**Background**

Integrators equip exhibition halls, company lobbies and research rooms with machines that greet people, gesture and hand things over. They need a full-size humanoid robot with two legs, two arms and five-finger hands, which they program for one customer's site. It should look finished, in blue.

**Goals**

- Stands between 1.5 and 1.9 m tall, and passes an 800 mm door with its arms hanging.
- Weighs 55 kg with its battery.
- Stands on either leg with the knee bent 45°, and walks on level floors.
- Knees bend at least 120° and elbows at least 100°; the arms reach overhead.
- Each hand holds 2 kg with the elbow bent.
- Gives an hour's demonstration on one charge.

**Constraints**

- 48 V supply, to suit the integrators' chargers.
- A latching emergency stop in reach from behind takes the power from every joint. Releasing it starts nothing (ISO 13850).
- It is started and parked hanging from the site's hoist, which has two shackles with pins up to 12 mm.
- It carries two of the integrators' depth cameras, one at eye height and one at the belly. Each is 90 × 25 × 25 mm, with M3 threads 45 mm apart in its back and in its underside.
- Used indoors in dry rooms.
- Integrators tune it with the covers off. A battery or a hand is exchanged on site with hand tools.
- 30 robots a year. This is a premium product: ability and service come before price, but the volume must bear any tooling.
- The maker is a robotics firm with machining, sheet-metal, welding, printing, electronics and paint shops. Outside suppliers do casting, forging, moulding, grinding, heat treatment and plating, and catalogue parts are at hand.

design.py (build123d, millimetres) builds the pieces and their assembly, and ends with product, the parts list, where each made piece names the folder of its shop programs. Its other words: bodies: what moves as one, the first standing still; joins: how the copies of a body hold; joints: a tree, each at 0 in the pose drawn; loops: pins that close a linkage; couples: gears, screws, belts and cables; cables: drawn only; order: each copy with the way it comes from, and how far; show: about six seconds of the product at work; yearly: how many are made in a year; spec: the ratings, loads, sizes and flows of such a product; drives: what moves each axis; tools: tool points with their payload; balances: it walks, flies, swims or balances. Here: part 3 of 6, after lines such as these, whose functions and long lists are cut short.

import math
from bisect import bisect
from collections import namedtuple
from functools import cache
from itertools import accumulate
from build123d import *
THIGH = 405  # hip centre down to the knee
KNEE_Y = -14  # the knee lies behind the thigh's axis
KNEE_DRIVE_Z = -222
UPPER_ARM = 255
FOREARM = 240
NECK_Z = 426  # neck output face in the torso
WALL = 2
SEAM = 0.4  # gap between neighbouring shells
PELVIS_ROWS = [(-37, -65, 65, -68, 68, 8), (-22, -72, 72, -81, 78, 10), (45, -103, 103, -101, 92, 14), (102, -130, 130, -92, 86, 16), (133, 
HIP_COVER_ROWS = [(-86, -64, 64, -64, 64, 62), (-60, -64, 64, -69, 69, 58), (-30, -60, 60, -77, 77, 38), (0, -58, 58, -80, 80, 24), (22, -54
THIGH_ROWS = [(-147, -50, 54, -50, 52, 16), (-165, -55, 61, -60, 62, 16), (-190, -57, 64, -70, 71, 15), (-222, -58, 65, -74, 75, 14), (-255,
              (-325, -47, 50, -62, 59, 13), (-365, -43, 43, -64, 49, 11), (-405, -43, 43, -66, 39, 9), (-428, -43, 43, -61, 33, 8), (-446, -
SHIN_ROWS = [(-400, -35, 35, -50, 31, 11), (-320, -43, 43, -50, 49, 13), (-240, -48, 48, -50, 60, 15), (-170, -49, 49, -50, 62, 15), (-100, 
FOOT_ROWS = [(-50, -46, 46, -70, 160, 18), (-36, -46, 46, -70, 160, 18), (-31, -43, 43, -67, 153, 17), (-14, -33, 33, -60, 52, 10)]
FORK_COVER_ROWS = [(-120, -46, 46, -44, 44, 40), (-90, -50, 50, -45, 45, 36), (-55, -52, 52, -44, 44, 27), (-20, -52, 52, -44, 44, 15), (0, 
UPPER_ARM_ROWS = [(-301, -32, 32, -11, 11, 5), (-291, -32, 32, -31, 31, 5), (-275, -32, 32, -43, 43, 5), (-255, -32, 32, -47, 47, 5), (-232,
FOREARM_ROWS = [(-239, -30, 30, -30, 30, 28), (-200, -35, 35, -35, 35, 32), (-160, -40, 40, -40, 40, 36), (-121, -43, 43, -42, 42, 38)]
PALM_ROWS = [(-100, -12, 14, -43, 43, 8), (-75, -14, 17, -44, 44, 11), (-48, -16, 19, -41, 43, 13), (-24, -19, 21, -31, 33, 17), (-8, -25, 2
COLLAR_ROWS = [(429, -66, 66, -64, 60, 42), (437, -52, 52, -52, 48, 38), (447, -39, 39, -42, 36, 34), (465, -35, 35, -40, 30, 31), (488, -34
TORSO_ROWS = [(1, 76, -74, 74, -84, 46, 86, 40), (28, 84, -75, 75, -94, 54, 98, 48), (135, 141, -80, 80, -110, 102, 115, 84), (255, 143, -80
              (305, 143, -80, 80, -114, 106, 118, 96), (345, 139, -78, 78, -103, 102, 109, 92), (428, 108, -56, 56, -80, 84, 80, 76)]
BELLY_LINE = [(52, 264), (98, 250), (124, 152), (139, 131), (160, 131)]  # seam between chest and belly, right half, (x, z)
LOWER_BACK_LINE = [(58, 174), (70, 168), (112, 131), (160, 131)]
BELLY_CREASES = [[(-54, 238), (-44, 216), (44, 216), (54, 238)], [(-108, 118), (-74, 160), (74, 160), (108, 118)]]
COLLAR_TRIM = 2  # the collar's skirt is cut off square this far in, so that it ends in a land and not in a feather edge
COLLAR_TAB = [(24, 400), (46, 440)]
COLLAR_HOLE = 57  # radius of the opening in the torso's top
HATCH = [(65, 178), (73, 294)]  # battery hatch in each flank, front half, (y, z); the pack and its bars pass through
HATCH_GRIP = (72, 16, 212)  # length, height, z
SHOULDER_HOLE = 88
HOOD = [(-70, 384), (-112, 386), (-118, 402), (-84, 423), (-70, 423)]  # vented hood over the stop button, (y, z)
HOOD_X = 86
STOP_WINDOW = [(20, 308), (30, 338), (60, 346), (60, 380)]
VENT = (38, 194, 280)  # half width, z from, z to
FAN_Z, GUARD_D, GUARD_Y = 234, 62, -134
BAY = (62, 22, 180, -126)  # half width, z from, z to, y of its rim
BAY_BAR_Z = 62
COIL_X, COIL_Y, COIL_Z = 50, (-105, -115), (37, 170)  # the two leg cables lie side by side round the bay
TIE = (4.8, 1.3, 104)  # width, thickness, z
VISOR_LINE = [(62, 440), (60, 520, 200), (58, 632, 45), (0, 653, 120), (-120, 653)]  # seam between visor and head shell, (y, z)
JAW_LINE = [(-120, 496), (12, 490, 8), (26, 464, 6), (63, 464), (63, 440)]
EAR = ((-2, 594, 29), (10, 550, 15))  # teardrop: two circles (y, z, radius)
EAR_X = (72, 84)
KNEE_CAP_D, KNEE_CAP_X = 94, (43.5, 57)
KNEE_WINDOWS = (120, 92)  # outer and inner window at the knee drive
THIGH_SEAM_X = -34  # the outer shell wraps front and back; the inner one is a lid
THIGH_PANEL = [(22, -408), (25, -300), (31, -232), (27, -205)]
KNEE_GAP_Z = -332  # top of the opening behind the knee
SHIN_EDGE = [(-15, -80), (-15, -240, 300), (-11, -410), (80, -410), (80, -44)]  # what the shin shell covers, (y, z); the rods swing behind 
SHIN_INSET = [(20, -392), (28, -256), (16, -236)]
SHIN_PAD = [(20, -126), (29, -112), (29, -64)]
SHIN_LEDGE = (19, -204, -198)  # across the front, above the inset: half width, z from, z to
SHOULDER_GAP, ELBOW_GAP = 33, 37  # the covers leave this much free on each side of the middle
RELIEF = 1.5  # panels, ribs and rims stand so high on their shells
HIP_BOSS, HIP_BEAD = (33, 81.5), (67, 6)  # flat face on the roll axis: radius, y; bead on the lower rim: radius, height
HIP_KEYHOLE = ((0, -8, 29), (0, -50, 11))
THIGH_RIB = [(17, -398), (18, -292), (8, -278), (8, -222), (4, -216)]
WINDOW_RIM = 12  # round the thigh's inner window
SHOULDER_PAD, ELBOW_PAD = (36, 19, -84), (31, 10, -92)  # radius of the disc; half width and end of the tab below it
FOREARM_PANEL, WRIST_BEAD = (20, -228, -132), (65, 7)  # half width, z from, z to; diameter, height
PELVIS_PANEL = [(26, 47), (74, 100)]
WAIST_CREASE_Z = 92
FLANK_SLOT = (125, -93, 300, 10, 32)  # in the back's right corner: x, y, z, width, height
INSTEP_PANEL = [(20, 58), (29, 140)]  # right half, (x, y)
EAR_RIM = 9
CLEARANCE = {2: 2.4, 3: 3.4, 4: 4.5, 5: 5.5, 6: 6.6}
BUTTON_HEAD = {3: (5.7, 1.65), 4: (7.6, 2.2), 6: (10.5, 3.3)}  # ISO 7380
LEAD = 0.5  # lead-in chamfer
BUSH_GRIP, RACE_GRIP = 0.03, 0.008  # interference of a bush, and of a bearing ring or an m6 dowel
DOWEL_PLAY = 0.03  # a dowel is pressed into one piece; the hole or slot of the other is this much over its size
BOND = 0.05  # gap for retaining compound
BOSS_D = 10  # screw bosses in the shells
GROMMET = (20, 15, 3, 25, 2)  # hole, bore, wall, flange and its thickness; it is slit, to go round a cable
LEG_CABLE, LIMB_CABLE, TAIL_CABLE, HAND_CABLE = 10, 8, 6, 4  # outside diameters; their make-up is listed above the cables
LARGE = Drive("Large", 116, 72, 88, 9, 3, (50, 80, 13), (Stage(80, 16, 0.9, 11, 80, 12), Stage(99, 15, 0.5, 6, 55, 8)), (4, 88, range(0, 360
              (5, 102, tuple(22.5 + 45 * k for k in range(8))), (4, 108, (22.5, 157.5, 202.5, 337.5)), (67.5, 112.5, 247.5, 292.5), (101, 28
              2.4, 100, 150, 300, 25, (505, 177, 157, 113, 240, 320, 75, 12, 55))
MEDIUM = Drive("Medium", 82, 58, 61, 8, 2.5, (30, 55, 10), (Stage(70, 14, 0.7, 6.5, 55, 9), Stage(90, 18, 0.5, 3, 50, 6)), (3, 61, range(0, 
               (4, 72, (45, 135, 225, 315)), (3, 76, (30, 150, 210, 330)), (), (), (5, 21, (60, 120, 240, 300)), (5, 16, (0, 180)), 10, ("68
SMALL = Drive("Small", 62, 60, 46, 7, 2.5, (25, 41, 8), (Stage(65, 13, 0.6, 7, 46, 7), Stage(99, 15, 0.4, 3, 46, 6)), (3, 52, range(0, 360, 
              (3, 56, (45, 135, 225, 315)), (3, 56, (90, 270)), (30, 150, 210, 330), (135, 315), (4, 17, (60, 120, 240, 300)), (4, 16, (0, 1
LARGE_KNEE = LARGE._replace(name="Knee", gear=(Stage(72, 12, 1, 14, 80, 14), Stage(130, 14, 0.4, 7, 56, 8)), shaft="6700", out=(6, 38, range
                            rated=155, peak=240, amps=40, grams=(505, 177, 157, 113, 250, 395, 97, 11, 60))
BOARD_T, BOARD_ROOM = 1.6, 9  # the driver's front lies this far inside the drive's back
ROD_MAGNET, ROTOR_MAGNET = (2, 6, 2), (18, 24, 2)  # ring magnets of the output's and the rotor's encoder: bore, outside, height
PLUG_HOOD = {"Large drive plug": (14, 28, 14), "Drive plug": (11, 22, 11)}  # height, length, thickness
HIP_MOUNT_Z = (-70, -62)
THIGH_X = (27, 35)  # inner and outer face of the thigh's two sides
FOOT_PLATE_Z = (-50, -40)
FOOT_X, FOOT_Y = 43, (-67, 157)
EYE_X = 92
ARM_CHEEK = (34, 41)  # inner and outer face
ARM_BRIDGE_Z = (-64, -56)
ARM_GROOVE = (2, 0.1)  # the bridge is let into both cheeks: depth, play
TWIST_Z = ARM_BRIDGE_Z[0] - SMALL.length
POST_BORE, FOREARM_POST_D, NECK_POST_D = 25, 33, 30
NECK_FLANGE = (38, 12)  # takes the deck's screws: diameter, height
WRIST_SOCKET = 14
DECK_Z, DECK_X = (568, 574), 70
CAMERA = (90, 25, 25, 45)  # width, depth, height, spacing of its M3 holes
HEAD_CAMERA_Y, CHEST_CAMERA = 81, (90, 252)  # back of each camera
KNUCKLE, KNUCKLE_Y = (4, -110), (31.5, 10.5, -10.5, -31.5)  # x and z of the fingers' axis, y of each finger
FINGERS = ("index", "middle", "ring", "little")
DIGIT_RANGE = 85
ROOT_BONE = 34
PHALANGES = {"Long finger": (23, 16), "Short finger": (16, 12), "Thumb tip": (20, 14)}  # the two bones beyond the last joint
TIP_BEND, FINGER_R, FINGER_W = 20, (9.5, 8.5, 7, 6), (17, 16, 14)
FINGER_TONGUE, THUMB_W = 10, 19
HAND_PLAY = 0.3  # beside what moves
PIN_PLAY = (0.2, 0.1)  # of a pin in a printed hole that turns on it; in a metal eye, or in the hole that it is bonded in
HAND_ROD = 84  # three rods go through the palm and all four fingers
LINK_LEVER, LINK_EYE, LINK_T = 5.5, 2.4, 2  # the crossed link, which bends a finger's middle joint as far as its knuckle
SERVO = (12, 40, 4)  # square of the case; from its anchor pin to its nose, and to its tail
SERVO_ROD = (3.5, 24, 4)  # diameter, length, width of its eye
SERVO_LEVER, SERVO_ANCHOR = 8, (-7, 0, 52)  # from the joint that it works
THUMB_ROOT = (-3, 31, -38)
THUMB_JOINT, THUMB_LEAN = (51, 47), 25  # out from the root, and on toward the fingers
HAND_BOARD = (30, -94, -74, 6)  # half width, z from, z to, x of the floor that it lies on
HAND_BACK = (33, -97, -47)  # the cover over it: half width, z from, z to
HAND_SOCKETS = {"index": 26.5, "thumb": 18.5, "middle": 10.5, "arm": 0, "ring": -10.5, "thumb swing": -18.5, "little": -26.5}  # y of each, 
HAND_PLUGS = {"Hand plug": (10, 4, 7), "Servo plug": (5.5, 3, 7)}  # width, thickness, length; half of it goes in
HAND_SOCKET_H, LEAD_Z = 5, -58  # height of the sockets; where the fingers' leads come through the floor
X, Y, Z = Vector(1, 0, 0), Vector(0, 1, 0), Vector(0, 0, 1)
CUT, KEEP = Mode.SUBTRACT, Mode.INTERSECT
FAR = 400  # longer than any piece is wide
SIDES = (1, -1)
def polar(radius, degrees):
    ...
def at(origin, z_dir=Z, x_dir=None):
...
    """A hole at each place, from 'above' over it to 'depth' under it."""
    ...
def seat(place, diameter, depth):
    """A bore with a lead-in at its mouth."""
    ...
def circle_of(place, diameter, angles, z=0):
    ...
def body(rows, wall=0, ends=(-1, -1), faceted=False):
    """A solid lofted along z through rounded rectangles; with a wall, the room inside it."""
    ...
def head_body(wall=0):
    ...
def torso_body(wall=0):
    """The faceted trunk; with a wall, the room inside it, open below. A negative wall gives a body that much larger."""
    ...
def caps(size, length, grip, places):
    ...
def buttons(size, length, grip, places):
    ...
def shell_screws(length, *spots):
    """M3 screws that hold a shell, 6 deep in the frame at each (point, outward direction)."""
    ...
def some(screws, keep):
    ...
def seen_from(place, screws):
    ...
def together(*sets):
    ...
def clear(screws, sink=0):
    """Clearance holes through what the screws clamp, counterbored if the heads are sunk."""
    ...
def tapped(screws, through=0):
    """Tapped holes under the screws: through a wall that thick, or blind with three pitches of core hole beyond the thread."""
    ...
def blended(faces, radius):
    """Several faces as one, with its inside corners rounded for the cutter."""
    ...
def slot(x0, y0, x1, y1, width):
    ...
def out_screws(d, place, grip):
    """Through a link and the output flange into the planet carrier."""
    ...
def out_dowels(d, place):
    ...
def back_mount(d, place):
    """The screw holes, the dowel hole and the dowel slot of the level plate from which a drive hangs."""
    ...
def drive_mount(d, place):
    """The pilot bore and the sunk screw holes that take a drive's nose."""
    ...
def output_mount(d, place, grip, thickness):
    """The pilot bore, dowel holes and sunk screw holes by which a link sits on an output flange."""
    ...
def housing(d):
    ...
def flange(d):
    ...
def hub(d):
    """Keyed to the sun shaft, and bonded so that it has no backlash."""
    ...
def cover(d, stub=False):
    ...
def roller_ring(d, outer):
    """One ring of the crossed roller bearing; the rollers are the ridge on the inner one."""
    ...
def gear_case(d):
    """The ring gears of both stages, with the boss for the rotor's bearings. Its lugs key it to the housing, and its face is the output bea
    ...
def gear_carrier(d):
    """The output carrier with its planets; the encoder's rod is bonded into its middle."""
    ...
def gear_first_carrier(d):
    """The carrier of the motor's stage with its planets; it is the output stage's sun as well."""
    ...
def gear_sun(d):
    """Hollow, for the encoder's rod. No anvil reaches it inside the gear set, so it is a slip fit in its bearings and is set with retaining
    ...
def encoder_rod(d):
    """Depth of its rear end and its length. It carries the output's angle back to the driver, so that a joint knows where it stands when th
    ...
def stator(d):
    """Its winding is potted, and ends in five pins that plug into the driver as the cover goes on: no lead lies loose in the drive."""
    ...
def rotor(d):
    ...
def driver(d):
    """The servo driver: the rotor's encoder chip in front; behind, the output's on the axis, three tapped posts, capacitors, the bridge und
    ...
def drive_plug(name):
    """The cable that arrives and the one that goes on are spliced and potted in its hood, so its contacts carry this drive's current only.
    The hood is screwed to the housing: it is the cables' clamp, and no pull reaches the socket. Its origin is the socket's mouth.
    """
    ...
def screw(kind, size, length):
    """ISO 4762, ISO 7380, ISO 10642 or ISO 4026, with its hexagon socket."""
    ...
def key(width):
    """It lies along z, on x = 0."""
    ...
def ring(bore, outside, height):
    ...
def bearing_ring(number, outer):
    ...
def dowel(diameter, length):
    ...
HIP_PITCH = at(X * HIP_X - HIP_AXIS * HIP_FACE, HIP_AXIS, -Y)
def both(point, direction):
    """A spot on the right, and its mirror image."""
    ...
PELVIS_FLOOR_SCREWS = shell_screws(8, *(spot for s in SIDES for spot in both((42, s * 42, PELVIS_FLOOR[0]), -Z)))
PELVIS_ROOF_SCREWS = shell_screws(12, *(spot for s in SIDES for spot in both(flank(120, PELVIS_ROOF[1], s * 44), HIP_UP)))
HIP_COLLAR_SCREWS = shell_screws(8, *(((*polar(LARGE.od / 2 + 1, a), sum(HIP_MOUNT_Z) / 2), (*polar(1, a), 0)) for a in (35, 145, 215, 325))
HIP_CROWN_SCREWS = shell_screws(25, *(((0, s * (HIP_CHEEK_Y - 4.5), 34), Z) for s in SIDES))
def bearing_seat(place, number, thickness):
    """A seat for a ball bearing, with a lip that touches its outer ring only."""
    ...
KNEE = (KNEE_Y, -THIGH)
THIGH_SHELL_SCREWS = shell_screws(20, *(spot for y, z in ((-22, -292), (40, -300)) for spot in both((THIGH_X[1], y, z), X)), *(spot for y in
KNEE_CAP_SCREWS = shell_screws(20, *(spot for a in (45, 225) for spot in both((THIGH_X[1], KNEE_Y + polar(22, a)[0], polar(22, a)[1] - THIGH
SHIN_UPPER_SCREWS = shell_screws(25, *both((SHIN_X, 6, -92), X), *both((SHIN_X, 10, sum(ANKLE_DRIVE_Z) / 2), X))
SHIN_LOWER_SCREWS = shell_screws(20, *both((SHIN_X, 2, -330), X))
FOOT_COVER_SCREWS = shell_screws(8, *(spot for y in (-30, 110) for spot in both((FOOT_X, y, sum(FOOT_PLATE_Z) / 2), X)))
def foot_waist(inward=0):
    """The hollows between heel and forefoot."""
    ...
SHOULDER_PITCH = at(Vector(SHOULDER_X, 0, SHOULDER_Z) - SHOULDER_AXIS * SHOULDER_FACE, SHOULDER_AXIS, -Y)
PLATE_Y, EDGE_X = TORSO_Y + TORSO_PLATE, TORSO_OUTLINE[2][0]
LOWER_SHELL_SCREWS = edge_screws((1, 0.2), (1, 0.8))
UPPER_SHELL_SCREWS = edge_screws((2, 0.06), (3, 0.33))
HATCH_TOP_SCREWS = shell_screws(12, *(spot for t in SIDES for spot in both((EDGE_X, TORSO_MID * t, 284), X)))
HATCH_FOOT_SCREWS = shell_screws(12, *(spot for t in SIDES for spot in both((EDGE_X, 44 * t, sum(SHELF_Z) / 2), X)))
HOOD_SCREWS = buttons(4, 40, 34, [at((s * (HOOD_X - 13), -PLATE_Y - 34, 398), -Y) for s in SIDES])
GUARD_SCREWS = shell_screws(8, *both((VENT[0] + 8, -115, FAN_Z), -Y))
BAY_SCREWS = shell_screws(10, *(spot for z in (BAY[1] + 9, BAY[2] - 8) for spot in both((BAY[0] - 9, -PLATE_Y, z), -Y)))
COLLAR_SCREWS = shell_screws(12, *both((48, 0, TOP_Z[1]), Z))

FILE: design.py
def make_insert_m3():
    with BuildPart() as part:
        turned([(3, 0), (4, 0), (4, -6), (3, -6)])
    return part.part


def make_stop_button_contacts():
    with BuildPart() as part:
        pad(oblong(-14.75, 14.75, -14.75, 14.75, 2), Z, -19, -13)
        pad([oblong(s * 0.15, s * 9.85, -19, 19) for s in SIDES], Z, -47, -19)
    return part.part


# ================================================================ neck and arms
NECK_OUTPUT = at((0, 0, NECK_Z), Z, X)
DECK_SCREWS = caps(3, 12, 6, circle_of(Pos(0, 0, DECK_Z[1]), (NECK_FLANGE[0] + POST_BORE) / 2, (45, 135, 225, 315)))
HEAD_CAMERA_AT = at((0, HEAD_CAMERA_Y, DECK_Z[1] + CAMERA[2] / 2), Y, X)
HEAD_CAMERA_SCREWS = buttons(3, 10, 6, [at((s * CAMERA[3] / 2, HEAD_CAMERA_Y + 14, DECK_Z[0]), -Z) for s in SIDES])
EAR_SCREWS = shell_screws(16, *(spot for y in (-8, 14) for spot in both((DECK_X, y, sum(DECK_Z) / 2), X)))
VISOR_SCREWS = shell_screws(16, *both((DECK_X - 2, 14, 604), X))
ARM_OUTPUT = at((MEDIUM.length / 2, 0, 0), X, Z)  # in a fork, the axis is x
ARM_BEARING = at((-ARM_CHEEK[0], 0, 0), X, Z)
ARM_TWIST = at((0, 0, TWIST_Z), -Z, -Y)
ARM_BRIDGE_X = ARM_CHEEK[0] + ARM_GROOVE[0]
ARM_BRIDGE_SCREWS = caps(4, 12, ARM_CHEEK[1] - ARM_BRIDGE_X, [at((s * ARM_CHEEK[1], y, sum(ARM_BRIDGE_Z) / 2), X * s) for s in SIDES for y in (-7, 7)])
FORK_COVER_SCREWS = shell_screws(12, *(spot for y in (-14, 14) for spot in both((ARM_CHEEK[1], y, -44), X)))
UPPER_ARM_OUTPUT = at((0, 0, TWIST_Z), -Z, X)
ELBOW_DRIVE = at((MEDIUM.length / 2, 0, -UPPER_ARM), X, Z)
UPPER_ARM_SCREWS = shell_screws(20, *(((18, s * 20, z), Y * s) for s in SIDES for z in (-143, -176)))
FOREARM_SCREWS = buttons(3, 20, 16, [at((0, s * (FOREARM_POST_D / 2 + 16), z), Y * s) for s in SIDES for z in (-160, -205)])
WRIST_SCREWS = buttons(4, 10, 6, [at((0, s * (FOREARM_POST_D / 2 + 6), -FOREARM - WRIST_SOCKET / 2), Y * s) for s in SIDES])


def post_profile(diameter, length, flange=None):
    """A tube that is closed at the drive, which lies below z = 0."""
    top, step = (flange[0], [(diameter, length - flange[1]), (flange[0], length - flange[1])]) if flange else (diameter, [])
    return [(SMALL.pilot, LEAD), (SMALL.pilot + 2 * LEAD, 0), (diameter - 2 * LEAD, 0), (diameter, LEAD), *step, (top, length - LEAD), (top - 2 * LEAD, length), (POST_BORE, length), (POST_BORE, 4), (SMALL.pilot, 4)]


def post(*sizes):
    turned(post_profile(*sizes))
    for spot in out_dowels(SMALL, Rot(180, 0, 0)):
        seat(spot, SMALL.dowel[0] + DOWEL_PLAY, 4)
    clear(out_screws(SMALL, Pos(), 4))


NECK_POST = (NECK_POST_D, DECK_Z[0] - NECK_Z, NECK_FLANGE)
FOREARM_WAY_Z = -179
FOREARM_POST = (FOREARM_POST_D, FOREARM + WRIST_SOCKET + TWIST_Z)


def make_neck_post():
    with BuildPart() as part:
        post(*NECK_POST)
        tapped(seen_from(NECK_OUTPUT, DECK_SCREWS))
    return part.part


def make_forearm_tube():
    with BuildPart() as part:
        post(*FOREARM_POST)
        for screws in (FOREARM_SCREWS, WRIST_SCREWS):
            drill([p * Pos(0, 0, -screws.grip) for p in seen_from(UPPER_ARM_OUTPUT, screws).places], screws.size, 6, above=1)
        pad(disc(0, TWIST_Z - FOREARM_WAY_Z, 7), X, -FAR, FAR, CUT)  # the hand's cable goes in here
    return part.part


def make_head_deck():
    with BuildPart() as part:
        pad(outline(symmetric([(24, -24), (DECK_X, -16), (DECK_X, 22), (30, 40, 12), (30, HEAD_CAMERA_Y + 19)]), 4), Z, *DECK_Z)
        pad([disc(0, 0, POST_BORE / 2 - 2), oblong(-18, 18, 30, 76, 8)], Z, *DECK_Z, CUT)
        clear(DECK_SCREWS)
        clear(HEAD_CAMERA_SCREWS)
        tapped(EAR_SCREWS)
    return part.part

def arm_cheek(sign):
    mine = lambda p: p.X * sign > 0
    pad(belted((0, 0, 20), (-17, -46, 4), (-13, ARM_BRIDGE_Z[0] - 2, 3), (13, ARM_BRIDGE_Z[0] - 2, 3), (17, -46, 4)), X, sign * ARM_CHEEK[0], sign * ARM_CHEEK[1])
    pad(oblong(-FAR, FAR, ARM_BRIDGE_Z[0] - ARM_GROOVE[1] / 2, ARM_BRIDGE_Z[1] + ARM_GROOVE[1] / 2), X, 0, sign * ARM_BRIDGE_X, CUT)
    pad(slot(0, -27, 0, -44, 12), X, -FAR, FAR, CUT)
    clear(some(ARM_BRIDGE_SCREWS, mine))
    tapped(some(FORK_COVER_SCREWS, mine), through=7)


def make_arm_drive_cheek():
    with BuildPart() as part:
        pad(disc(0, 0, 17), X, MEDIUM.length / 2, ARM_CHEEK[0])
        arm_cheek(1)
        output_mount(MEDIUM, ARM_OUTPUT, 6, ARM_CHEEK[1] - MEDIUM.length / 2)
    return part.part


def make_arm_bearing_cheek():
    with BuildPart() as part:
        arm_cheek(-1)
        bearing_seat(ARM_BEARING, MEDIUM.stub[0], 7)
    return part.part


def make_arm_bridge():
    with BuildPart() as part:
        pad(outline(symmetric([(19, -29), (ARM_BRIDGE_X, -16, 2), (ARM_BRIDGE_X, 16, 2), (19, 29)]), 4), Z, *ARM_BRIDGE_Z)
        pad(disc(0, 0, 15), Z, *ARM_BRIDGE_Z, CUT)
        back_mount(SMALL, ARM_TWIST)
        tapped(ARM_BRIDGE_SCREWS)
    return part.part


def make_upper_arm_link():
    """The left one is the same piece turned round."""
    inner, outer = MEDIUM.length / 2 - MEDIUM.shoulder, MEDIUM.length / 2 - 1
    channel = outline([(-20, TWIST_Z), (-20, -200, 2), (-14, -200, 2), (-14, TWIST_Z - 8, 6.5), (14, TWIST_Z - 8, 6.5), (14, -200, 2), (20, -200, 2), (20, TWIST_Z)])
    with BuildPart() as part:
        pad(blended([oblong(-20, 20, -UPPER_ARM, TWIST_Z), disc(0, -UPPER_ARM, MEDIUM.od / 2 + 1.5)], 14), X, inner, outer)
        pad(channel, X, 14, inner)
        pad(oblong(-20, 20, TWIST_Z - 8, TWIST_Z), X, -16, 14)
        drive_mount(MEDIUM, ELBOW_DRIVE)
        output_mount(SMALL, UPPER_ARM_OUTPUT, 8, 8)
        tapped(UPPER_ARM_SCREWS, through=6)
    return part.part


# ================================================================ hands: the right one, its palm toward -x and its thumb forward
# Six linear servos work a hand: one for each finger, one to swing the thumb and one to bend it. In a joint's own frame the digit points down and closes about y, toward -x.
PALM_SPLIT = -7
PALM_SCREWS = buttons(3, 10, 4, [at((PALM_SPLIT - 4, y, z), -X) for y, z in ((-21, -68), (21, -68), (-20, -25))])
KNUCKLES = [Pos(KNUCKLE[0], y, KNUCKLE[1]) for y in KNUCKLE_Y]
KNUCKLE_AXIS = Pos(KNUCKLE[0], 0, KNUCKLE[1])
THUMB_SWING = at(THUMB_ROOT, -Y, -X)
LINK_SLANT = math.degrees(math.asin(2 * LINK_LEVER / ROOT_BONE))
HAND_BACK_SCREWS = buttons(3, 12, 7, [at((HAND_BOARD[3] + 7, s * 21, -86), X) for s in SIDES])  # through the cover's posts and the controller
HAND_PLUG_X = HAND_BOARD[3] + BOARD_T + HAND_SOCKET_H / 2


def digit_point(radius, degrees):
    """A point in a digit's plane. Each lever stands square to what pulls it at half the range."""
    x, z = polar(radius, degrees)
    return Vector(x, 0, z)


SERVO_PIN = digit_point(SERVO_LEVER, 180 + DIGIT_RANGE / 2)
LINK_ANCHOR = digit_point(LINK_LEVER, -LINK_SLANT - DIGIT_RANGE / 2)  # in the palm, behind the knuckle
LINK_PIN = digit_point(LINK_LEVER, 180 - LINK_SLANT + DIGIT_RANGE / 2)  # in the finger's outer part, before its joint
LINK_SPAN = (LINK_PIN - Z * ROOT_BONE - LINK_ANCHOR).length


def thumb_joint(side):
    out, on = polar(1, -THUMB_LEAN)
    return at((THUMB_JOINT[0], side * THUMB_JOINT[1], 0), (on, -side * out, 0), (out, side * on, 0))


def pin_hole(place, pin, close, reach=FAR):
    """Along y of the place."""
    add(prism(disc(0, 0, (pin + PIN_PLAY[close]) / 2), Y, -reach, reach).moved(place), mode=CUT)


def leeway(face, width, place=Pos()):
    """Room for something this wide that moves in the plane xz."""
    return prism(face, Y, -width / 2 - HAND_PLAY, width / 2 + HAND_PLAY).moved(place)


def bone(width, soft, *circles):
    solid = prism(belted(*circles), Y, -width / 2, width / 2)
    return solid.fillet(soft, [e for e in solid.edges() if abs(e.center().Y) > width / 2 - 0.1])


def make_finger_servo_case():
    """Its anchor pin lies on the origin, and its rod comes out below."""
    (square, nose, tail), (rod, length, _) = SERVO, SERVO_ROD
    with BuildPart() as part:
        pad(outline(symmetric([(square / 2, -nose, 0.5), (square / 2, tail, 3.5)])), Y, -square / 2, square / 2)
        pad(disc(0, 0, rod / 2 + 0.05), Z, -nose, length - nose - 5, CUT)
        pin_hole(Pos(), 2, True)
    return part.part


def make_finger_servo_shaft():
    """Its eye lies on the origin."""
    rod, length, eye = SERVO_ROD
    with BuildPart() as part:
        pad(disc(0, 0, rod / 2), Z, 0, length)
        pad(disc(0, 0, 2.6), Y, -eye / 2, eye / 2)
        pin_hole(Pos(), 2, True)
    return part.part


def make_finger_link():
    with BuildPart() as part:
        pad(blended([disc(0, 0, LINK_EYE), disc(0, -LINK_SPAN, LINK_EYE), oblong(-1.7, 1.7, -LINK_SPAN, 0)], 3), Y, -LINK_T / 2, LINK_T / 2)
        for z in (0, -LINK_SPAN):
            pin_hole(Pos(0, 0, z), 2, True)
    return part.part


def make_finger_root():
    """The link runs through it, and the link's rod stands in its curved slot."""
    (knuckle, middle), fork = FINGER_R[:2], FINGER_R[1] + 1.5 - ROOT_BONE
    with BuildPart() as part:
        add(bone(FINGER_W[0], 2, (0, 0, knuckle), (0, -ROOT_BONE, middle)))
        inside = disc(0, 0, LINK_LEVER + LINK_EYE + HAND_PLAY), oblong(-6.5, 6.5, fork, 0), oblong(-FAR, -2, -knuckle, FAR)
        cut([leeway(face, SERVO_ROD[2]) for face in inside], leeway(oblong(-FAR, FAR, -FAR, fork), FINGER_TONGUE))
        with BuildSketch(Plane.XZ):
            SlotArc(Edge.make_circle(LINK_LEVER, start_angle=-LINK_SLANT - DIGIT_RANGE / 2, end_angle=DIGIT_RANGE / 2 - LINK_SLANT), 2 + 2 * HAND_PLAY)
        extrude(amount=FINGER_W[0], both=True, mode=CUT)
        pin_hole(Pos(), 3, False)
        pin_hole(Pos(SERVO_PIN), 2, True)
        pin_hole(Pos(0, 0, -ROOT_BONE), 3, True)
    return part.part


def digit_end(name, radius, tongue, inside, pin):
    """What lies beyond a digit's last joint. Its tongue goes into a fork, and is slit for what is pinned inside it."""
    (first, last), (middle, tip), clearing = PHALANGES[name], FINGER_R[2:], radius + HAND_PLAY
    with BuildPart() as part:
        add(bone(FINGER_W[1], 2, (0, 0, radius), (0, -first, middle)))
        add(bone(FINGER_W[2], 4, (0, 0, middle + 0.4), (0, -last, tip)).moved(Pos(0, 0, -first) * Rot(0, TIP_BEND, 0)))
        for s in SIDES:
            pad(belted((0, 0, clearing), (-20, -2, clearing + 1)), Y, s * tongue / 2, s * FAR, CUT)
        cut(leeway(outline([(-FAR, pin.Z - 3.5), (-2.2, pin.Z - 3.5), (-2.2, 2), (2, 12), (-FAR, 12)]), inside))
        pin_hole(Pos(), 3, False)
        pin_hole(Pos(pin), 2, True)
    return part.part


def finger(name):
    return digit_end(name, FINGER_R[1], FINGER_TONGUE, LINK_T, LINK_PIN)


def make_thumb_tip():
    return digit_end("Thumb tip", FINGER_R[0], SERVO[0], SERVO_ROD[2], SERVO_PIN)


def servo_room(place, wide=0):
    """Round the case of a joint's servo, which rocks by a degree."""
    (x, _, z), half = SERVO_ANCHOR, SERVO[0] / 2 + 1.3
    return leeway(oblong(x - half, x + half + wide, 0, z + SERVO[2] + 1), SERVO[0], place)


def thumb(side):
    """Its hub swings in the palm, and its long bone holds the servo for its tip."""
    (x, _, z), r, joint = SERVO_ANCHOR, FINGER_R[0], thumb_joint(side)
    root = (joint * Pos(SERVO_ANCHOR)).position.X
    with BuildPart() as part:
        pad([belted((0, 0, r), (root - 4, 0, r - 2)), disc(SERVO_PIN.X, SERVO_PIN.Z, 3)], Y, -FINGER_W[1] / 2, FINGER_W[1] / 2)
        add([bone(THUMB_W, 2.5, *circles).moved(joint) for circles in (((0, 0, r), (x + 3, z - 8, r - 1)), ((x, 2 * r + 3, r + 0.5), (x, z, r + 0.5)))])
        cut(servo_room(joint), leeway(oblong(-FAR, FAR, -FAR, r + 1), SERVO[0], joint))
        cut(leeway(outline([(-FAR, -FAR), (-2.8, -FAR), (-2.8, 3), (root, 3), (root, 6), (r - 2, 6), (r - 2, FAR), (-FAR, FAR)]), SERVO_ROD[2]))  # for the swing servo's rod, and the tip servo's leads
        pin_hole(Pos(), 3, False, r)
        pin_hole(Pos(SERVO_PIN), 2, True, r)
        pin_hole(joint, 3, True)
        pin_hole(joint * Pos(SERVO_ANCHOR), 2, True)
    return part.part


def palm_half(lid):
    add(body(PALM_ROWS))
    if not lid:  # the knuckles' comb
        add(bone(HAND_ROD + 2, 1.5, (0, 0, FINGER_R[0]), (0, 12, FINGER_R[0] - 1)).moved(KNUCKLE_AXIS))
    pad(oblong(-FAR, PALM_SPLIT, -FAR, -20), Y, -FAR, FAR, KEEP if lid else CUT)
    cut([servo_room(place) for place in KNUCKLES], leeway(oblong(SERVO_ANCHOR[0] - SERVO[0] / 2 - 1.3, FAR, -FAR, SERVO_LEVER + 4), FINGER_W[1], THUMB_SWING))


@cache
def make_right_palm_lid():
    with BuildPart() as part:
        palm_half(True)
        clear(PALM_SCREWS, 20)
    return part.part


def hand_back(play=0):
    """The skin over the controller; with play, the rebate in which it lies."""
    wide, low, high = HAND_BACK
    return prism(oblong(-wide - play, wide + play, low - play, high + play, 5 + play), X, HAND_BOARD[3], FAR).cut(body(PALM_ROWS, WALL + 0.1 * bool(play)))


@cache
def make_right_hand_back():
    """With its two screws out, every plug of the hand lies open, and the controller lifts out."""
    floor = HAND_BOARD[3]
    with BuildPart() as part:
        add(hand_back())
        drill(HAND_BACK_SCREWS.places, BOSS_D - 1, HAND_BACK_SCREWS.grip - BOARD_T, above=floor, mode=Mode.ADD)
        add(body(PALM_ROWS), mode=KEEP)
        clear(HAND_BACK_SCREWS, floor)
    return part.part


@cache
def make_right_palm():
    wide, low, _, floor = HAND_BOARD
    tail = KNUCKLE[1] + SERVO_ANCHOR[2] + SERVO[2]
    with BuildPart() as part:
        palm_half(False)
        seat(Pos(), FOREARM_POST_D + 0.3, WRIST_SOCKET)
        cut([leeway(oblong(-FAR, FAR, -FAR, FINGER_R[0] + 0.5), FINGER_W[0], place) for place in KNUCKLES], servo_room(THUMB_SWING, 5))
        cut(hand_back(HAND_PLAY))
        pad(oblong(-wide - HAND_PLAY, wide + HAND_PLAY, low - HAND_PLAY, HAND_BACK[2] - 3, 1), X, floor, FAR, CUT)  # the controller and its plugs
        pad([oblong(y - 3.5, y + 3.5, LEAD_Z - 4, LEAD_Z + 3) for y in map(HAND_SOCKETS.get, FINGERS)], X, 0, floor, CUT)  # the fingers' plugs pass here
        pad(oblong(-14, 14, tail, 1 - WRIST_SOCKET), X, PALM_SPLIT, 16, CUT)  # the cable from the forearm with its plug, and the thumb's leads
        for point, pin in (((0, 0, 0), 3), (LINK_ANCHOR, 2), (SERVO_ANCHOR, 2)):
            pin_hole(KNUCKLE_AXIS * Pos(point), pin, True)
        for point, pin, reach in (((0, 0, 0), 3, 16), (SERVO_ANCHOR, 2, 12)):  # the thumb's pins go in from the wrist
            pin_hole(THUMB_SWING * Pos(point), pin, True, reach)
            drill([Pos(0, 0, reach) * Pos((THUMB_SWING * Pos(point)).position)], pin + 0.5, 0, above=FAR)
        clear(seen_from(Pos(0, 0, -FOREARM), WRIST_SCREWS)._replace(grip=10))
        drill(seen_from(Pos(0, 0, -FOREARM), WRIST_SCREWS).places, 8.2, 0, above=10)
        drill([p * Pos(0, 0, -s.grip) for s in (PALM_SCREWS, HAND_BACK_SCREWS) for p in s.places], 4, 8)  # for the heat-set inserts
    return part.part


def hand_socket(name):
    """The plug that goes into a socket of the controller, and the place of the socket's mouth."""
    return "Hand plug" if name == "arm" else "Servo plug", Pos(HAND_PLUG_X, HAND_SOCKETS[name], HAND_BOARD[2])


def hand_plug_key(piece):
    width, thickness, _ = HAND_PLUGS[piece]
    x, y = thickness / 2, width / 2
    return outline([(-x, -y), (x, -y), (x, y - 1), (x - 1, y), (-x, y)])


def hand_plug(piece):
    """Its origin is the socket's mouth."""
    length = HAND_PLUGS[piece][2]
    with BuildPart() as part:
        pad(hand_plug_key(piece), Z, -length / 2, length / 2)
    return part.part


def make_hand_controller():
    """Its parts look toward the back of the hand, its seven keyed sockets toward the wrist."""
    wide, low, high, floor = HAND_BOARD
    face = floor + BOARD_T
    with BuildPart() as part:
        pad(oblong(-wide, wide, low, high, 1), X, floor, face)
        pad(oblong(-15, 15, low + 2, high - 7), X, face, face + 4)
        for piece, place in map(hand_socket, HAND_SOCKETS):
            (width, _, length), y = HAND_PLUGS[piece], place.position.Y
            pad(oblong(y - width / 2 - 0.6, y + width / 2 + 0.6, high - 5, high), X, face, face + HAND_SOCKET_H)
            pad(hand_plug_key(piece).moved(Pos(HAND_PLUG_X, y)), Z, high - length / 2, high, CUT)
        clear(HAND_BACK_SCREWS)
    return part.part


# ================================================================ shells, printed in nylon and painted
def bosses(*sets):
    """Posts from the frame outward under each screw; taken out of a shell's room, they become part of its wall."""
    return [Solid.make_cylinder(BOSS_D / 2 + s.size - 3, s.grip + 16, Plane(p * Pos(0, 0, -s.grip))) for s in sets for p in s.places]


def hollowed(outer, room, *sets, keep=None):
    """Adds the shell between two bodies, or the part of it that lies in 'keep', with a boss and a sunk hole for each screw."""
    add(outer & keep if keep else outer)
    cut(room.cut(*bosses(*sets)) if sets else room)
    if sets:
        cut(*(holes(s.places, (head := BUTTON_HEAD[s.size][0] + 0.8, 16), (head, 0), (CLEARANCE[s.size], 0), (CLEARANCE[s.size], -s.grip - 1)) for s in sets))


def half_space(axis, sign):
    """What lies beyond the middle seam on that side."""
    return prism(oblong(-2 * FAR, 2 * FAR, -2 * FAR, 2 * FAR), axis, sign * SEAM / 2, sign * FAR)


def front_face(corners):
    return prism(outline(symmetric(corners), 3), Y, 15, FAR)


def panel_seam(corners, rows):
    """The groove round a panel on a limb's front; corners: its right half, from the bottom up."""
    inner = [(x - 1.5, z + 1.5 * ((k == 0) - (k == len(corners) - 1))) for k, (x, z) in enumerate(corners)]
    return front_face(corners).cut(front_face(inner), body(rows, 0.8))


def raised(solid, face, axis, sign=1):
    """A panel that stands on one side of a body and follows it."""
    return solid.moved(Pos(axis * (sign * RELIEF))) & prism(face, axis, 0, sign * FAR)


def line_of(points, width):
    first, *rest = (slot(*a, *b, width) for a, b in zip(points, points[1:]))
    return first.fuse(*rest).faces()[0]


HIP_GROMMETS = [sided(at((99, -77, 117), (4, -1, 9)), s) for s in SIDES]
SHOULDER_GROMMETS = [Pos(s * 90, -43, TORSO_ROWS[-1][0]) for s in SIDES]


def grommet_seats(places, skirt=0):
    """A flat land as thick as the grommet's groove is wide; on a curved wall a skirt joins it to the shell."""
    hole, _, wall, rim, _ = GROMMET
    drill(places, rim + 3, wall + skirt, mode=Mode.ADD)
    cut(holes(places, (rim + 1, 8), (rim + 1, 0), (hole, 0), (hole, -wall), (rim + 0.4, -wall), (rim + 0.4, -wall - skirt - 3)))


def cable_slits(play=0):
    """From each hip's grommet forward to the seam, so that the rear shell slides over the leg's fitted loom."""
    spot, normal, half = HIP_GROMMETS[0].position, Plane(HIP_GROMMETS[0]).z_dir, LEG_CABLE / 2 + 0.5 - play
    start = spot.Y + (GROMMET[3] / 2 + 3 if play else 0)
    return [prism(oblong(-half, half, -9, 9), Y, start, SEAM).moved(Pos(s * spot.X, 0, spot.Z) * Rot(0, s * math.degrees(math.atan2(normal.X, normal.Z)), 0)) for s in SIDES]


def pelvis_shell(sign):
    mine = lambda p: p.Y * sign > 0
    outer = body(PELVIS_ROWS, faceted=True)
    with BuildPart() as part:
        hollowed(outer if sign > 0 else outer.fuse(raised(outer, outline(symmetric(PELVIS_PANEL), 3), Y, -1)), body(PELVIS_ROWS, WALL, (WALL, WALL), faceted=True), some(PELVIS_FLOOR_SCREWS, mine), some(PELVIS_ROOF_SCREWS, mine),
                 keep=half_space(Y, 1).fuse(*cable_slits(SEAM)) if sign > 0 else half_space(Y, -1))
        cut(prism(disc(0, 0, LARGE.od / 2 + 2), Z, 100, FAR), holes([sided(HIP_PITCH, s) for s in SIDES], (114, 10), (114, -2)))
        if sign < 0:  # cables come in from the torso, and leave for the hips
            pad(oblong(-20, 20, -97, 0, 9), Z, 100, FAR, CUT)  # open toward the seam, so that the shell slides over the cables
            grommet_seats(HIP_GROMMETS, 3)
            cut(cable_slits())
    return part.part


def make_pelvis_front_shell():
    return pelvis_shell(1)


def make_pelvis_rear_shell():
    return pelvis_shell(-1)


def make_hip_cover():
    mine = lambda p: p.Y > 0
    (radius, face), (bead, high), low, outer = HIP_BOSS, HIP_BEAD, HIP_COVER_ROWS[0][0], body(HIP_COVER_ROWS)
    boss = Solid.make_cone(radius + 7, radius, 14, Plane((0, face - 14, 0), z_dir=Y))
    rim = Solid.revolve(outline([(0, low), (bead, low, 1.5), (bead, low + high, 2.5), (0, low + high)]).moved(Plane.XZ.location), 360, Axis.Z)
    with BuildPart() as part:
        hollowed(outer.fuse(raised(outer, belted(*HIP_KEYHOLE), Y), boss, rim), body(HIP_COVER_ROWS[:-1], WALL, (-1, 0)), some(HIP_COLLAR_SCREWS, mine), some(HIP_CROWN_SCREWS, mine), keep=half_space(Y, 1))
        _, length, thickness = PLUG_HOOD["Large drive plug"]
        drive, plug, under = LARGE.length / 2 + 0.5, length / 2 + 3, HIP_MOUNT_Z[0] - thickness - 0.5  # the roll drive and the yaw drive's plug lie open
        pad(outline([(-FAR, under), (plug, under), (plug, HIP_MOUNT_Z[1]), (drive, HIP_MOUNT_Z[1]), (drive, FAR), (-FAR, FAR)]), X, -FAR, FAR, CUT)
    return part.part


@cache
def thigh_shell(sign):
    mine = lambda p: p.X * sign > 0
    outer = body(THIGH_ROWS)
    relief = raised(outer, outline(symmetric(THIGH_RIB), 3), Y) if sign > 0 else raised(outer, disc(0, KNEE_DRIVE_Z, KNEE_WINDOWS[1] / 2 + WINDOW_RIM), X, -1)
    with BuildPart() as part:
        hollowed(outer.fuse(relief), body(THIGH_ROWS[:-1], WALL, (-1, -1)), some(THIGH_SHELL_SCREWS, mine), keep=half_space(X, sign).moved(Pos(THIGH_SEAM_X, 0, 0)))
        if sign > 0:
            add(panel_seam(THIGH_PANEL, THIGH_ROWS[:-1]), mode=CUT)
        # The outer window is open at the top, so that the shell goes on over the knee's plug and its cables.
        window, cap_seat, cable_way, plug_way = disc(0, KNEE_DRIVE_Z, KNEE_WINDOWS[sign < 0] / 2), disc(*KNEE, 31), slot(29, -166, 39, -171, 16), oblong(-15, 15, KNEE_DRIVE_Z, 0)
        swing = outline([(-FAR, KNEE_GAP_Z), (-FAR, -2 * FAR), (FAR, -2 * FAR), (FAR, -THIGH - 36), (KNEE_Y, -THIGH - 36), (-30, KNEE_GAP_Z)])  # the shin passes here
        cut([prism(face, X, sign * 38, sign * FAR) for face in (window, cap_seat, cable_way, plug_way)[: 3 + sign]], prism(swing, X, -THIGH_X[1] - 1, THIGH_X[1] + 1))
    return part.part


@cache
def knee_cap(tab):
    (inner, outer), r = KNEE_CAP_X, KNEE_CAP_D / 2
    screws = seen_from(Pos(0, *KNEE), some(KNEE_CAP_SCREWS, lambda p: p.X > 0))
    with BuildPart() as part:
        revolve(outline([(inner + 0.3, 0), (inner + 0.3, r), (inner + 7, r, 3), (outer - 3, r - 9), (outer - 3, r - 11), (outer, r - 12), (outer, 0)]), Axis.X)
        pad(disc(0, 0, 30.7) - disc(0, 0, 15), X, THIGH_X[1], inner + 1)
        pad(disc(0, 0, 15), X, inner, outer - 3, CUT)
        pad(disc(0, 0, 4), X, outer - 1, outer, CUT)
        if tab:  # the outer cap's tab lies over the thigh shell
            pad(outline([(-15, 30), (15, 30), (15, 74), (-15, 74)], 4).moved(Rot(0, 0, -4)), X, inner + 5.5, outer - 2)
        clear(screws, 10)
    return part.part


def make_shin_shell():
    (wide, low, high), outer = SHIN_LEDGE, body(SHIN_ROWS)
    with BuildPart() as part:
        hollowed(outer.fuse(raised(outer, oblong(-wide, wide, low, high, 2), Y)), body(SHIN_ROWS, WALL), SHIN_UPPER_SCREWS, SHIN_LOWER_SCREWS, keep=prism(outline(SHIN_EDGE), X, -FAR, FAR))
        add(panel_seam(SHIN_PAD, SHIN_ROWS), mode=CUT)
    return part.part

def make_shin_inset():
    """A plate that is bonded to the front of the shin shell."""
    with BuildPart() as part:
        add(body(SHIN_ROWS).moved(Pos(0, 1.5, 0)) & front_face(SHIN_INSET))
        add(body(SHIN_ROWS), mode=CUT)
    return part.part


def make_foot_cover():
    rows = [(FOOT_PLATE_Z[0], -FOOT_X - 0.2, FOOT_X + 0.2, FOOT_Y[0] - 0.2, FOOT_Y[1] + 0.2, 15), (-38, -FOOT_X - 0.2, FOOT_X + 0.2, FOOT_Y[0] - 0.2, FOOT_Y[1] + 0.2, 15), (-33, -41, 41, -65, 149, 15), (-16.5, -31, 31, -58, 50, 8)]
    with BuildPart() as part:
        add([outer := body(FOOT_ROWS, faceted=True), outer.moved(Pos(0, 0, RELIEF)) & prism(outline(symmetric(INSTEP_PANEL), 5), Z, FOOT_ROWS[1][0], 0)])
        add(body(rows, faceted=True).cut(*(prism(face, Z, -FAR, 0) for face in foot_waist(FOOT_ROWS[0][2] - FOOT_X - 0.2))), mode=CUT)
        pad(foot_waist(), Z, -FAR, 0, CUT)
        pad(outline([(-FAR, -32), (26, -32), (40, 0), (-FAR, 0)]), X, -FAR, FAR, CUT)  # open round the ankle and the heel
        pad(oblong(-39, 39, -64.5, 28, 8), Z, -45, 0, CUT)
        clear(FOOT_COVER_SCREWS, 5)
    return part.part


# ---------------------------------------------------------------- torso
def beyond(line, z, sign, drop=0):
    """The front (1) or rear half (-1) of what lies between a seam line and the height z."""
    return prism(outline(symmetric([(line[-1][0], z), *((x, h - drop) for x, h in reversed(line))])), Y, sign * SEAM / 2, sign * FAR)


def hatch_outline(play=0):
    (y0, z0), (y1, z1) = HATCH
    return outline(symmetric([(y0 + play, z0 - play), (y1 + play, z1 + play)]), 4)


def collar_tab(play=0):
    return prism(outline(symmetric([(x + play, z - play) for x, z in COLLAR_TAB])), Y, 20, FAR)


def bay_outline(play=0):
    return oblong(-BAY[0] - play, BAY[0] + play, BAY[1] - play, BAY[2] + play, 14 + play)


def torso_openings():
    """Hatches, shoulders, neck and lifting eyes, which the chest and the back share."""
    top = [disc(0, 0, COLLAR_HOLE)] + [disc(s * EYE_X, 0, 10) for s in SIDES]
    cut(prism(hatch_outline(SEAM), X, -FAR, FAR), holes([sided(SHOULDER_PITCH, s) for s in SIDES], (SHOULDER_HOLE, 40), (SHOULDER_HOLE, -6)), [prism(face, Z, 420, 2 * FAR) for face in top])


def make_chest_shell():
    with BuildPart() as part:
        hollowed(torso_body(), torso_body(WALL), some(UPPER_SHELL_SCREWS, lambda p: p.Y > 0), keep=beyond(BELLY_LINE, 2 * FAR, 1))
        torso_openings()
        cut(collar_tab(SEAM))
    return part.part


def make_back_shell():
    inside = [(-70, 386.5), (-110, 388.5), (-115, 401), (-83, 420.5), (-70, 420.5)]
    with BuildPart() as part:
        hood = prism(outline(HOOD, 2), X, -HOOD_X, HOOD_X) & prism(outline(symmetric([(HOOD_X - 14, -125), (HOOD_X, -100), (HOOD_X, -72)]), 1), Z, 0, 2 * FAR)
        hollowed(torso_body().fuse(hood), torso_body(WALL).fuse(prism(outline(inside), X, 22 - HOOD_X, HOOD_X - 22)), some(UPPER_SHELL_SCREWS, lambda p: p.Y < 0), HOOD_SCREWS, keep=beyond(LOWER_BACK_LINE, 2 * FAR, -1))
        torso_openings()
        pad([slot(x - 9, y, x + 9, y, 4) for x in (-42, -14, 14, 42) for y in (-94, -104)], Z, 400, 2 * FAR, CUT)  # the air leaves here
        pad([outline(symmetric(STOP_WINDOW), 6), oblong(3 - VENT[0], VENT[0] - 3, VENT[1] + 3, VENT[2] - 3, 3), bay_outline(SEAM)], Y, -FAR, -74, CUT)
        grommet_seats(SHOULDER_GROMMETS)
        x, y, z, wide, high = FLANK_SLOT
        cut(prism(oblong(-wide / 2, wide / 2, -high / 2, high / 2, 3), Y, -8, 8).moved(Pos(x, y, z) * Rot(0, 0, 45)))
        drill(lands := [p * Pos(0, 0, -GUARD_SCREWS.grip) for p in GUARD_SCREWS.places], BOSS_D, 8, mode=Mode.ADD)
        drill(lands, 4, 8)  # for the heat-set inserts
        pad([oblong(p.position.X - LIMB_CABLE / 2 - 0.5, p.position.X + LIMB_CABLE / 2 + 0.5, p.position.Y, 0) for p in SHOULDER_GROMMETS], Z, 420, 2 * FAR, CUT)  # the shell slides over the arms' cables
    return part.part


def waist_crease():
    """Round the back and both flanks."""
    return prism(oblong(-FAR, FAR, -FAR, 50), Z, WAIST_CREASE_Z - 0.8, WAIST_CREASE_Z + 0.8).cut(torso_body(0.7))


def make_belly_shell():
    with BuildPart() as part:
        hollowed(torso_body(), torso_body(WALL), some(LOWER_SHELL_SCREWS, lambda p: p.Y > 0), keep=beyond(BELLY_LINE, -20, 1, SEAM))
        pad(slot(-38, CHEST_CAMERA[1], 38, CHEST_CAMERA[1], 17), Y, 90, FAR, CUT)
        cut([prism(line_of(crease, 1.6), Y, 85, FAR).cut(torso_body(0.7)) for crease in BELLY_CREASES], waist_crease())
    return part.part


def make_lower_back_shell():
    with BuildPart() as part:
        hollowed(torso_body(), torso_body(WALL), some(LOWER_SHELL_SCREWS, lambda p: p.Y < 0), keep=beyond(LOWER_BACK_LINE, -20, -1, SEAM))
        pad(bay_outline(SEAM), Y, -FAR, -74, CUT)
        cut(waist_crease())
    return part.part


def make_battery_hatch():
    length, height, z = HATCH_GRIP
    with BuildPart() as part:
        hollowed(torso_body(), torso_body(WALL), some(together(HATCH_TOP_SCREWS, HATCH_FOOT_SCREWS), lambda p: p.X > 0), keep=prism(hatch_outline(), X, EDGE_X, FAR))
        pad(slot(height / 2 - length / 2, z, length / 2 - height / 2, z, height), X, 0, FAR, CUT)
    return part.part


def make_neck_collar():
    foot, x0, x1, y0, y1, corner = COLLAR_ROWS[0]
    skirt = oblong(x0 + COLLAR_TRIM, x1 - COLLAR_TRIM, y0 + COLLAR_TRIM, y1 - COLLAR_TRIM, corner - COLLAR_TRIM)
    with BuildPart() as part:
        hollowed(body(COLLAR_ROWS), body(COLLAR_ROWS, WALL), keep=prism(skirt, Z, foot - 1, foot + FAR))
        add(prism(outline([(50, 425.5), (78, 425.5), (87, 400), (90.5, 400), (80, 431.5, 5), (50, 431.5)]), X, -FAR, FAR) & collar_tab())  # the tab that fills the chest's neckline
        drill(COLLAR_SCREWS.places, BOSS_D, COLLAR_SCREWS.grip, above=6, mode=Mode.ADD)
        clear(COLLAR_SCREWS, 14)
    return part.part


def make_fan_guard():
    wide, low, high = VENT
    with BuildPart() as part:
        pad(oblong(-wide, wide, low, high, 5), Y, -119, -108)
        pad([oblong(4 - wide, wide - 4, z, z + 3.5) for z in range(low + 5, high - 6, 7)], Y, -FAR, 0, CUT)  # louvres
        pad(disc(0, FAN_Z, GUARD_D / 2), Y, GUARD_Y, -108)  # the ring goes right through, and the louvres end on it
        add(torso_body(), mode=CUT)
        x, y, _ = GUARD_SCREWS.places[0].position
        pad(slot(-x, FAN_Z, x, FAN_Z, BOSS_D), Y, y, y + GUARD_SCREWS.grip)
        pad([disc(0, FAN_Z, GUARD_D / 2 - 3), slot(0, low - 2, 0, low + 6, 8)], Y, -FAR, 0, CUT)  # air, and the bus cable
        clear(GUARD_SCREWS)
        r = GUARD_D / 2 - 1
        bow = outline([(-r, GUARD_Y + 4), (-r, GUARD_Y), (0, GUARD_Y - 9, 60), (r, GUARD_Y), (r, GUARD_Y + 4), (0, GUARD_Y - 5, 56)])
        add([prism(bow, Z, -2, 2).moved(Pos(0, 0, FAN_Z) * Rot(0, a, 0)) for a in (0, 90)])
    return part.part


def make_bay_frame():
    with BuildPart() as part:
        pad(bay_outline(), Y, BAY[3], -PLATE_Y)
        pad(bay_outline(-3), Y, -FAR, 0, CUT)
        pad([oblong(s * (BAY[0] - 14), s * (BAY[0] - 4), z - 5, z + 5, 2) for s in SIDES for z in (BAY[1] + 9, BAY[2] - 8)], Y, -PLATE_Y - 4, -PLATE_Y)
        pad(outline([(-FAR, 0), (-85, 0), (-104, 50), (-FAR, 50)]), X, -FAR, FAR, CUT)  # cut back below, where the cables leave for the pelvis
        pad([oblong(-FAR, FAR, 84, 158), oblong(-18, 18, 160, FAR)], Y, -92, -PLATE_Y, CUT)  # cable ways into the torso
        r = LEG_CABLE / 2
        pad(oblong(COIL_Y[1] - r, COIL_Y[0] + r, TIE[2] - 7, TIE[2] + 7), X, 3 - BAY[0], -COIL_X - r)  # saddle for the cable tie
        pad(oblong(COIL_Y[1] - r, COIL_Y[0] + r, TIE[2] - TIE[0] / 2 - 0.5, TIE[2] + TIE[0] / 2 + 0.5), X, 3 - BAY[0], -COIL_X - r - 2, CUT)
        clear(BAY_SCREWS)
    return part.part


def make_cable_tie():
    """Holds both leg cables and the inertial unit's lead to the bay's saddle, so that the waist doesn't pull on their plugs."""
    (width, t, z), (front, rear), r = TIE, COIL_Y, LEG_CABLE / 2
    wall, free = -COIL_X - r - 2, r + 0.7 - COIL_X
    loop = lambda out: outline([(wall - out, rear - r - out, out), (free + out, rear - r - out, r + out), (free + out, front + r + out, r + out), (wall - out, front + r + out, out)])
    with BuildPart() as part:
        pad(loop(t) - loop(0), Z, z - width / 2, z + width / 2)
        pad(oblong(free, free + 5.7, rear + 1, front - 1, 0.6), Z, z - 4, z + 4)
    return part.part


def make_bay_bar():
    """Keeps the coiled cables in the bay; its ends are bonded inside the frame, so that the shells come off over it."""
    x, y = BAY[0] - 5.5, BAY[3]
    with BuildPart() as part:
        pad(outline(symmetric([(x + 2.5, y - 6.5, 4), (x + 2.5, y + 12), (x, y + 12), (x, y - 4, 1.5)])), Z, BAY_BAR_Z - 4, BAY_BAR_Z + 4)
    return part.part


# ---------------------------------------------------------------- head
def visor_region():
    return outline([*VISOR_LINE, (-120, 2 * FAR), (FAR, 2 * FAR), (FAR, VISOR_LINE[0][1])])


def ear_outline(play=0):
    return belted(*((y, z, r + play) for y, z, r in EAR))


def make_head_shell():
    with BuildPart() as part:
        add([head_body(), *(raised(head_body(), ear_outline(EAR_RIM), X, s) for s in SIDES)])
        add(head_body(WALL).cut(*(prism(ear_outline(3), X, s * DECK_X, s * FAR) for s in SIDES)), mode=CUT)
        pad([visor_region(), outline([*JAW_LINE, (JAW_LINE[0][0], JAW_LINE[-1][1])])], X, -FAR, FAR, CUT)
        cut([prism(ear_outline(0.3), X, s * EAR_X[0], s * FAR) for s in SIDES])
        drill([p * Pos(0, 0, 3 - VISOR_SCREWS.grip) for p in VISOR_SCREWS.places], BOSS_D, 3, mode=Mode.ADD)
        clear(together(EAR_SCREWS, VISOR_SCREWS))
    return part.part


def make_visor():
    with BuildPart() as part:
        hollowed(head_body(), head_body(WALL), keep=prism(visor_region(), X, -FAR, FAR))
        for side, spot in zip(SIDES, VISOR_SCREWS.places):  # two arms reach back to the ears
            x, y, z = (spot * Pos(0, 0, -VISOR_SCREWS.grip)).position
            add(prism(slot(y, z, 90, z, BOSS_D), X, x - side * 8, x) & head_body(1))
        drill([p * Pos(0, 0, -VISOR_SCREWS.grip) for p in VISOR_SCREWS.places], 4, 8)  # for the heat-set inserts
        z = HEAD_CAMERA_AT.position.Z
        pad(slot(-33, z, 33, z, CAMERA[2] + 1), Y, 70, FAR, CUT)
    return part.part


@cache
def make_right_ear():
    with BuildPart() as part:
        pad(ear_outline(), X, *EAR_X)
        chamfer(part.faces().sort_by(Axis.X)[-1].edges(), 3)
        pad(disc(*EAR[0][:2], 14), X, EAR_X[1] - 1.5, FAR, CUT)
        clear(some(together(EAR_SCREWS, VISOR_SCREWS), lambda p: p.X > 0), 10)
    return part.part


# ---------------------------------------------------------------- arms
def fork_cover(cuff, gap, radius, wide, end):
    """Half the cover of a shoulder or an elbow, with a disc on its axis and a tab below; cuff: the line (y, z) above which the middle is open."""
    outer, x = body(FORK_COVER_ROWS), FORK_COVER_ROWS[4][2]
    boss = Solid.make_cone(radius + 2, radius, 7, Plane((x - 4, 0, 0), z_dir=X))
    hollowed(outer.fuse(raised(outer, oblong(-wide, wide, end, -20, 3), X), boss), body(FORK_COVER_ROWS, WALL, (-1, WALL + 0.5)), some(FORK_COVER_SCREWS, lambda p: p.X > 0), keep=half_space(X, 1))
    pad(outline([*cuff, (FAR, FAR), (-FAR, FAR)]), X, 0, gap, CUT)


def make_shoulder_cover():
    with BuildPart() as part:
        fork_cover([(-FAR, -62), (FAR, -62)], SHOULDER_GAP, *SHOULDER_PAD)
    return part.part


@cache
def make_right_elbow_cover():
    with BuildPart() as part:
        fork_cover([(-FAR, -54), (0, -54), (30, -80), (FAR, -80)], ELBOW_GAP, *ELBOW_PAD)
        pad(outline([(FAR, 10), (45, -18), (37, -24, 10), (28, -50), (30, -80), (FAR, -80)]), X, 0, FAR, CUT)  # room for the upper arm when the elbow is shut; it crosses the front wall steeply
    return part.part


@cache
def upper_arm_shell(sign):
    with BuildPart() as part:
        hollowed(body(UPPER_ARM_ROWS), body(UPPER_ARM_ROWS, WALL, (2.2, -1)), some(UPPER_ARM_SCREWS, lambda p: p.Y * sign > 0), keep=half_space(Y, sign))
        cut([prism(disc(0, -UPPER_ARM, r), X, s * 10, s * FAR) for s, r in zip(SIDES, (22, 41))])  # the forearm's cable leaves by the inner window
        if sign < 0:
            pad(outline([(-10, -203), (-32, -206), (-38, -220), (-38, -245), (-10, -245)], 4), X, -FAR, -21, CUT)
    return part.part


def make_forearm_shell():
    """Its panel lies on the palm's side."""
    (wide, low, high), (bead, tall), outer = FOREARM_PANEL, WRIST_BEAD, body(FOREARM_ROWS)
    cuff = prism(disc(0, 0, bead / 2), Z, FOREARM_ROWS[0][0], FOREARM_ROWS[0][0] + tall)
    with BuildPart() as part:
        hollowed(outer.fuse(raised(outer, oblong(-wide, wide, low, high, wide - 4), X, -1), cuff), body(FOREARM_ROWS, WALL), FOREARM_SCREWS)
    return part.part


# ================================================================ pieces that are a size or a side of one of the above
def make_dowel_5x16():
    return dowel(5 + RACE_GRIP, 16)


def make_large_housing():
    return housing(LARGE)


def make_large_output_bearing_outer_ring():
    return roller_ring(LARGE, outer=True)


def make_large_output_bearing_inner_ring():
    return roller_ring(LARGE, outer=False)


def make_large_ring_gear():
    return gear_case(LARGE)


def make_large_planet_carrier():
    return gear_carrier(LARGE)


def make_large_first_carrier():
    return gear_first_carrier(LARGE)


def make_large_encoder_rod():
    return dowel(ROD_MAGNET[0], encoder_rod(LARGE)[1])


def make_large_sun_shaft():
    return gear_sun(LARGE)


def make_large_output_flange():
    return flange(LARGE)


def make_bearing_6800_outer_ring():
    return bearing_ring("6800", outer=True)


def make_bearing_6800_inner_ring():
    return bearing_ring("6800", outer=False)


def make_large_stator():
    return stator(LARGE)


def make_key_3x3x6():
    return key(3)


def make_large_rotor_hub():
    return hub(LARGE)


def make_large_rotor():
    return rotor(LARGE)


def make_encoder_magnet():
    return ring(ROD_MAGNET[0] + BOND, *ROD_MAGNET[1:])


def make_rotor_encoder_ring():
    return ring(*ROTOR_MAGNET)


def make_large_drive_plug():
    return drive_plug("Large drive plug")


def make_drive_plug():
    return drive_plug("Drive plug")


def make_large_driver():
    return driver(LARGE)


def make_large_cover():
    return cover(LARGE)


def make_knee_ring_gear():
    return gear_case(LARGE_KNEE)


def make_knee_planet_carrier():
    return gear_carrier(LARGE_KNEE)


def make_knee_first_carrier():
    return gear_first_carrier(LARGE_KNEE)


def make_knee_sun_shaft():
    return gear_sun(LARGE_KNEE)


def make_knee_output_flange():
    return flange(LARGE_KNEE)


def make_bearing_6700_outer_ring():
    return bearing_ring("6700", outer=True)


def make_bearing_6700_inner_ring():
    return bearing_ring("6700", outer=False)


def make_knee_stator():
    return stator(LARGE_KNEE)


def make_knee_rotor():
    return rotor(LARGE_KNEE)


def make_knee_driver():
    return driver(LARGE_KNEE)


def make_cap_screw_m4x10():
    return screw("Cap screw", 4, 10)


def make_cap_screw_m5x12():
    return screw("Cap screw", 5, 12)


def make_cap_screw_m6x25():
    return screw("Cap screw", 6, 25)


def make_cap_screw_m6x16():
    return screw("Cap screw", 6, 16)


def make_cap_screw_m4x12():
    return screw("Cap screw", 4, 12)


def make_cap_screw_m3x6():
    return screw("Cap screw", 3, 6)


def make_camera_spacer():
    return ring(3.2, 7, CHEST_CAMERA[0] - PLATE_Y)


def make_button_screw_m3x35():
    return screw("Button screw", 3, 35)


def make_cap_screw_m4x16():
    return screw("Cap screw", 4, 16)


def make_cap_screw_m3x12():
    return screw("Cap screw", 3, 12)


def make_medium_housing():
    return housing(MEDIUM)


def make_medium_output_bearing_outer_ring():
    return roller_ring(MEDIUM, outer=True)


def make_medium_output_bearing_inner_ring():
    return roller_ring(MEDIUM, outer=False)


def make_medium_ring_gear():
    return gear_case(MEDIUM)


def make_medium_planet_carrier():
    return gear_carrier(MEDIUM)


def make_medium_first_carrier():
    return gear_first_carrier(MEDIUM)


def make_medium_encoder_rod():
    return dowel(ROD_MAGNET[0], encoder_rod(MEDIUM)[1])


def make_medium_sun_shaft():
    return gear_sun(MEDIUM)


def make_medium_output_flange():
    return flange(MEDIUM)


def make_dowel_3x12():
    return dowel(3 + RACE_GRIP, 12)


def make_bearing_688_outer_ring():
    return bearing_ring("688", outer=True)


def make_bearing_688_inner_ring():
    return bearing_ring("688", outer=False)


def make_medium_stator():
    return stator(MEDIUM)


def make_key_2x2x6():
    return key(2)


def make_medium_rotor_hub():
    return hub(MEDIUM)


def make_medium_rotor():
    return rotor(MEDIUM)


def make_medium_driver():
    return driver(MEDIUM)


def make_medium_cover():
    return cover(MEDIUM)


def make_cap_screw_m3x10():
    return screw("Cap screw", 3, 10)


def make_small_housing():
    return housing(SMALL)
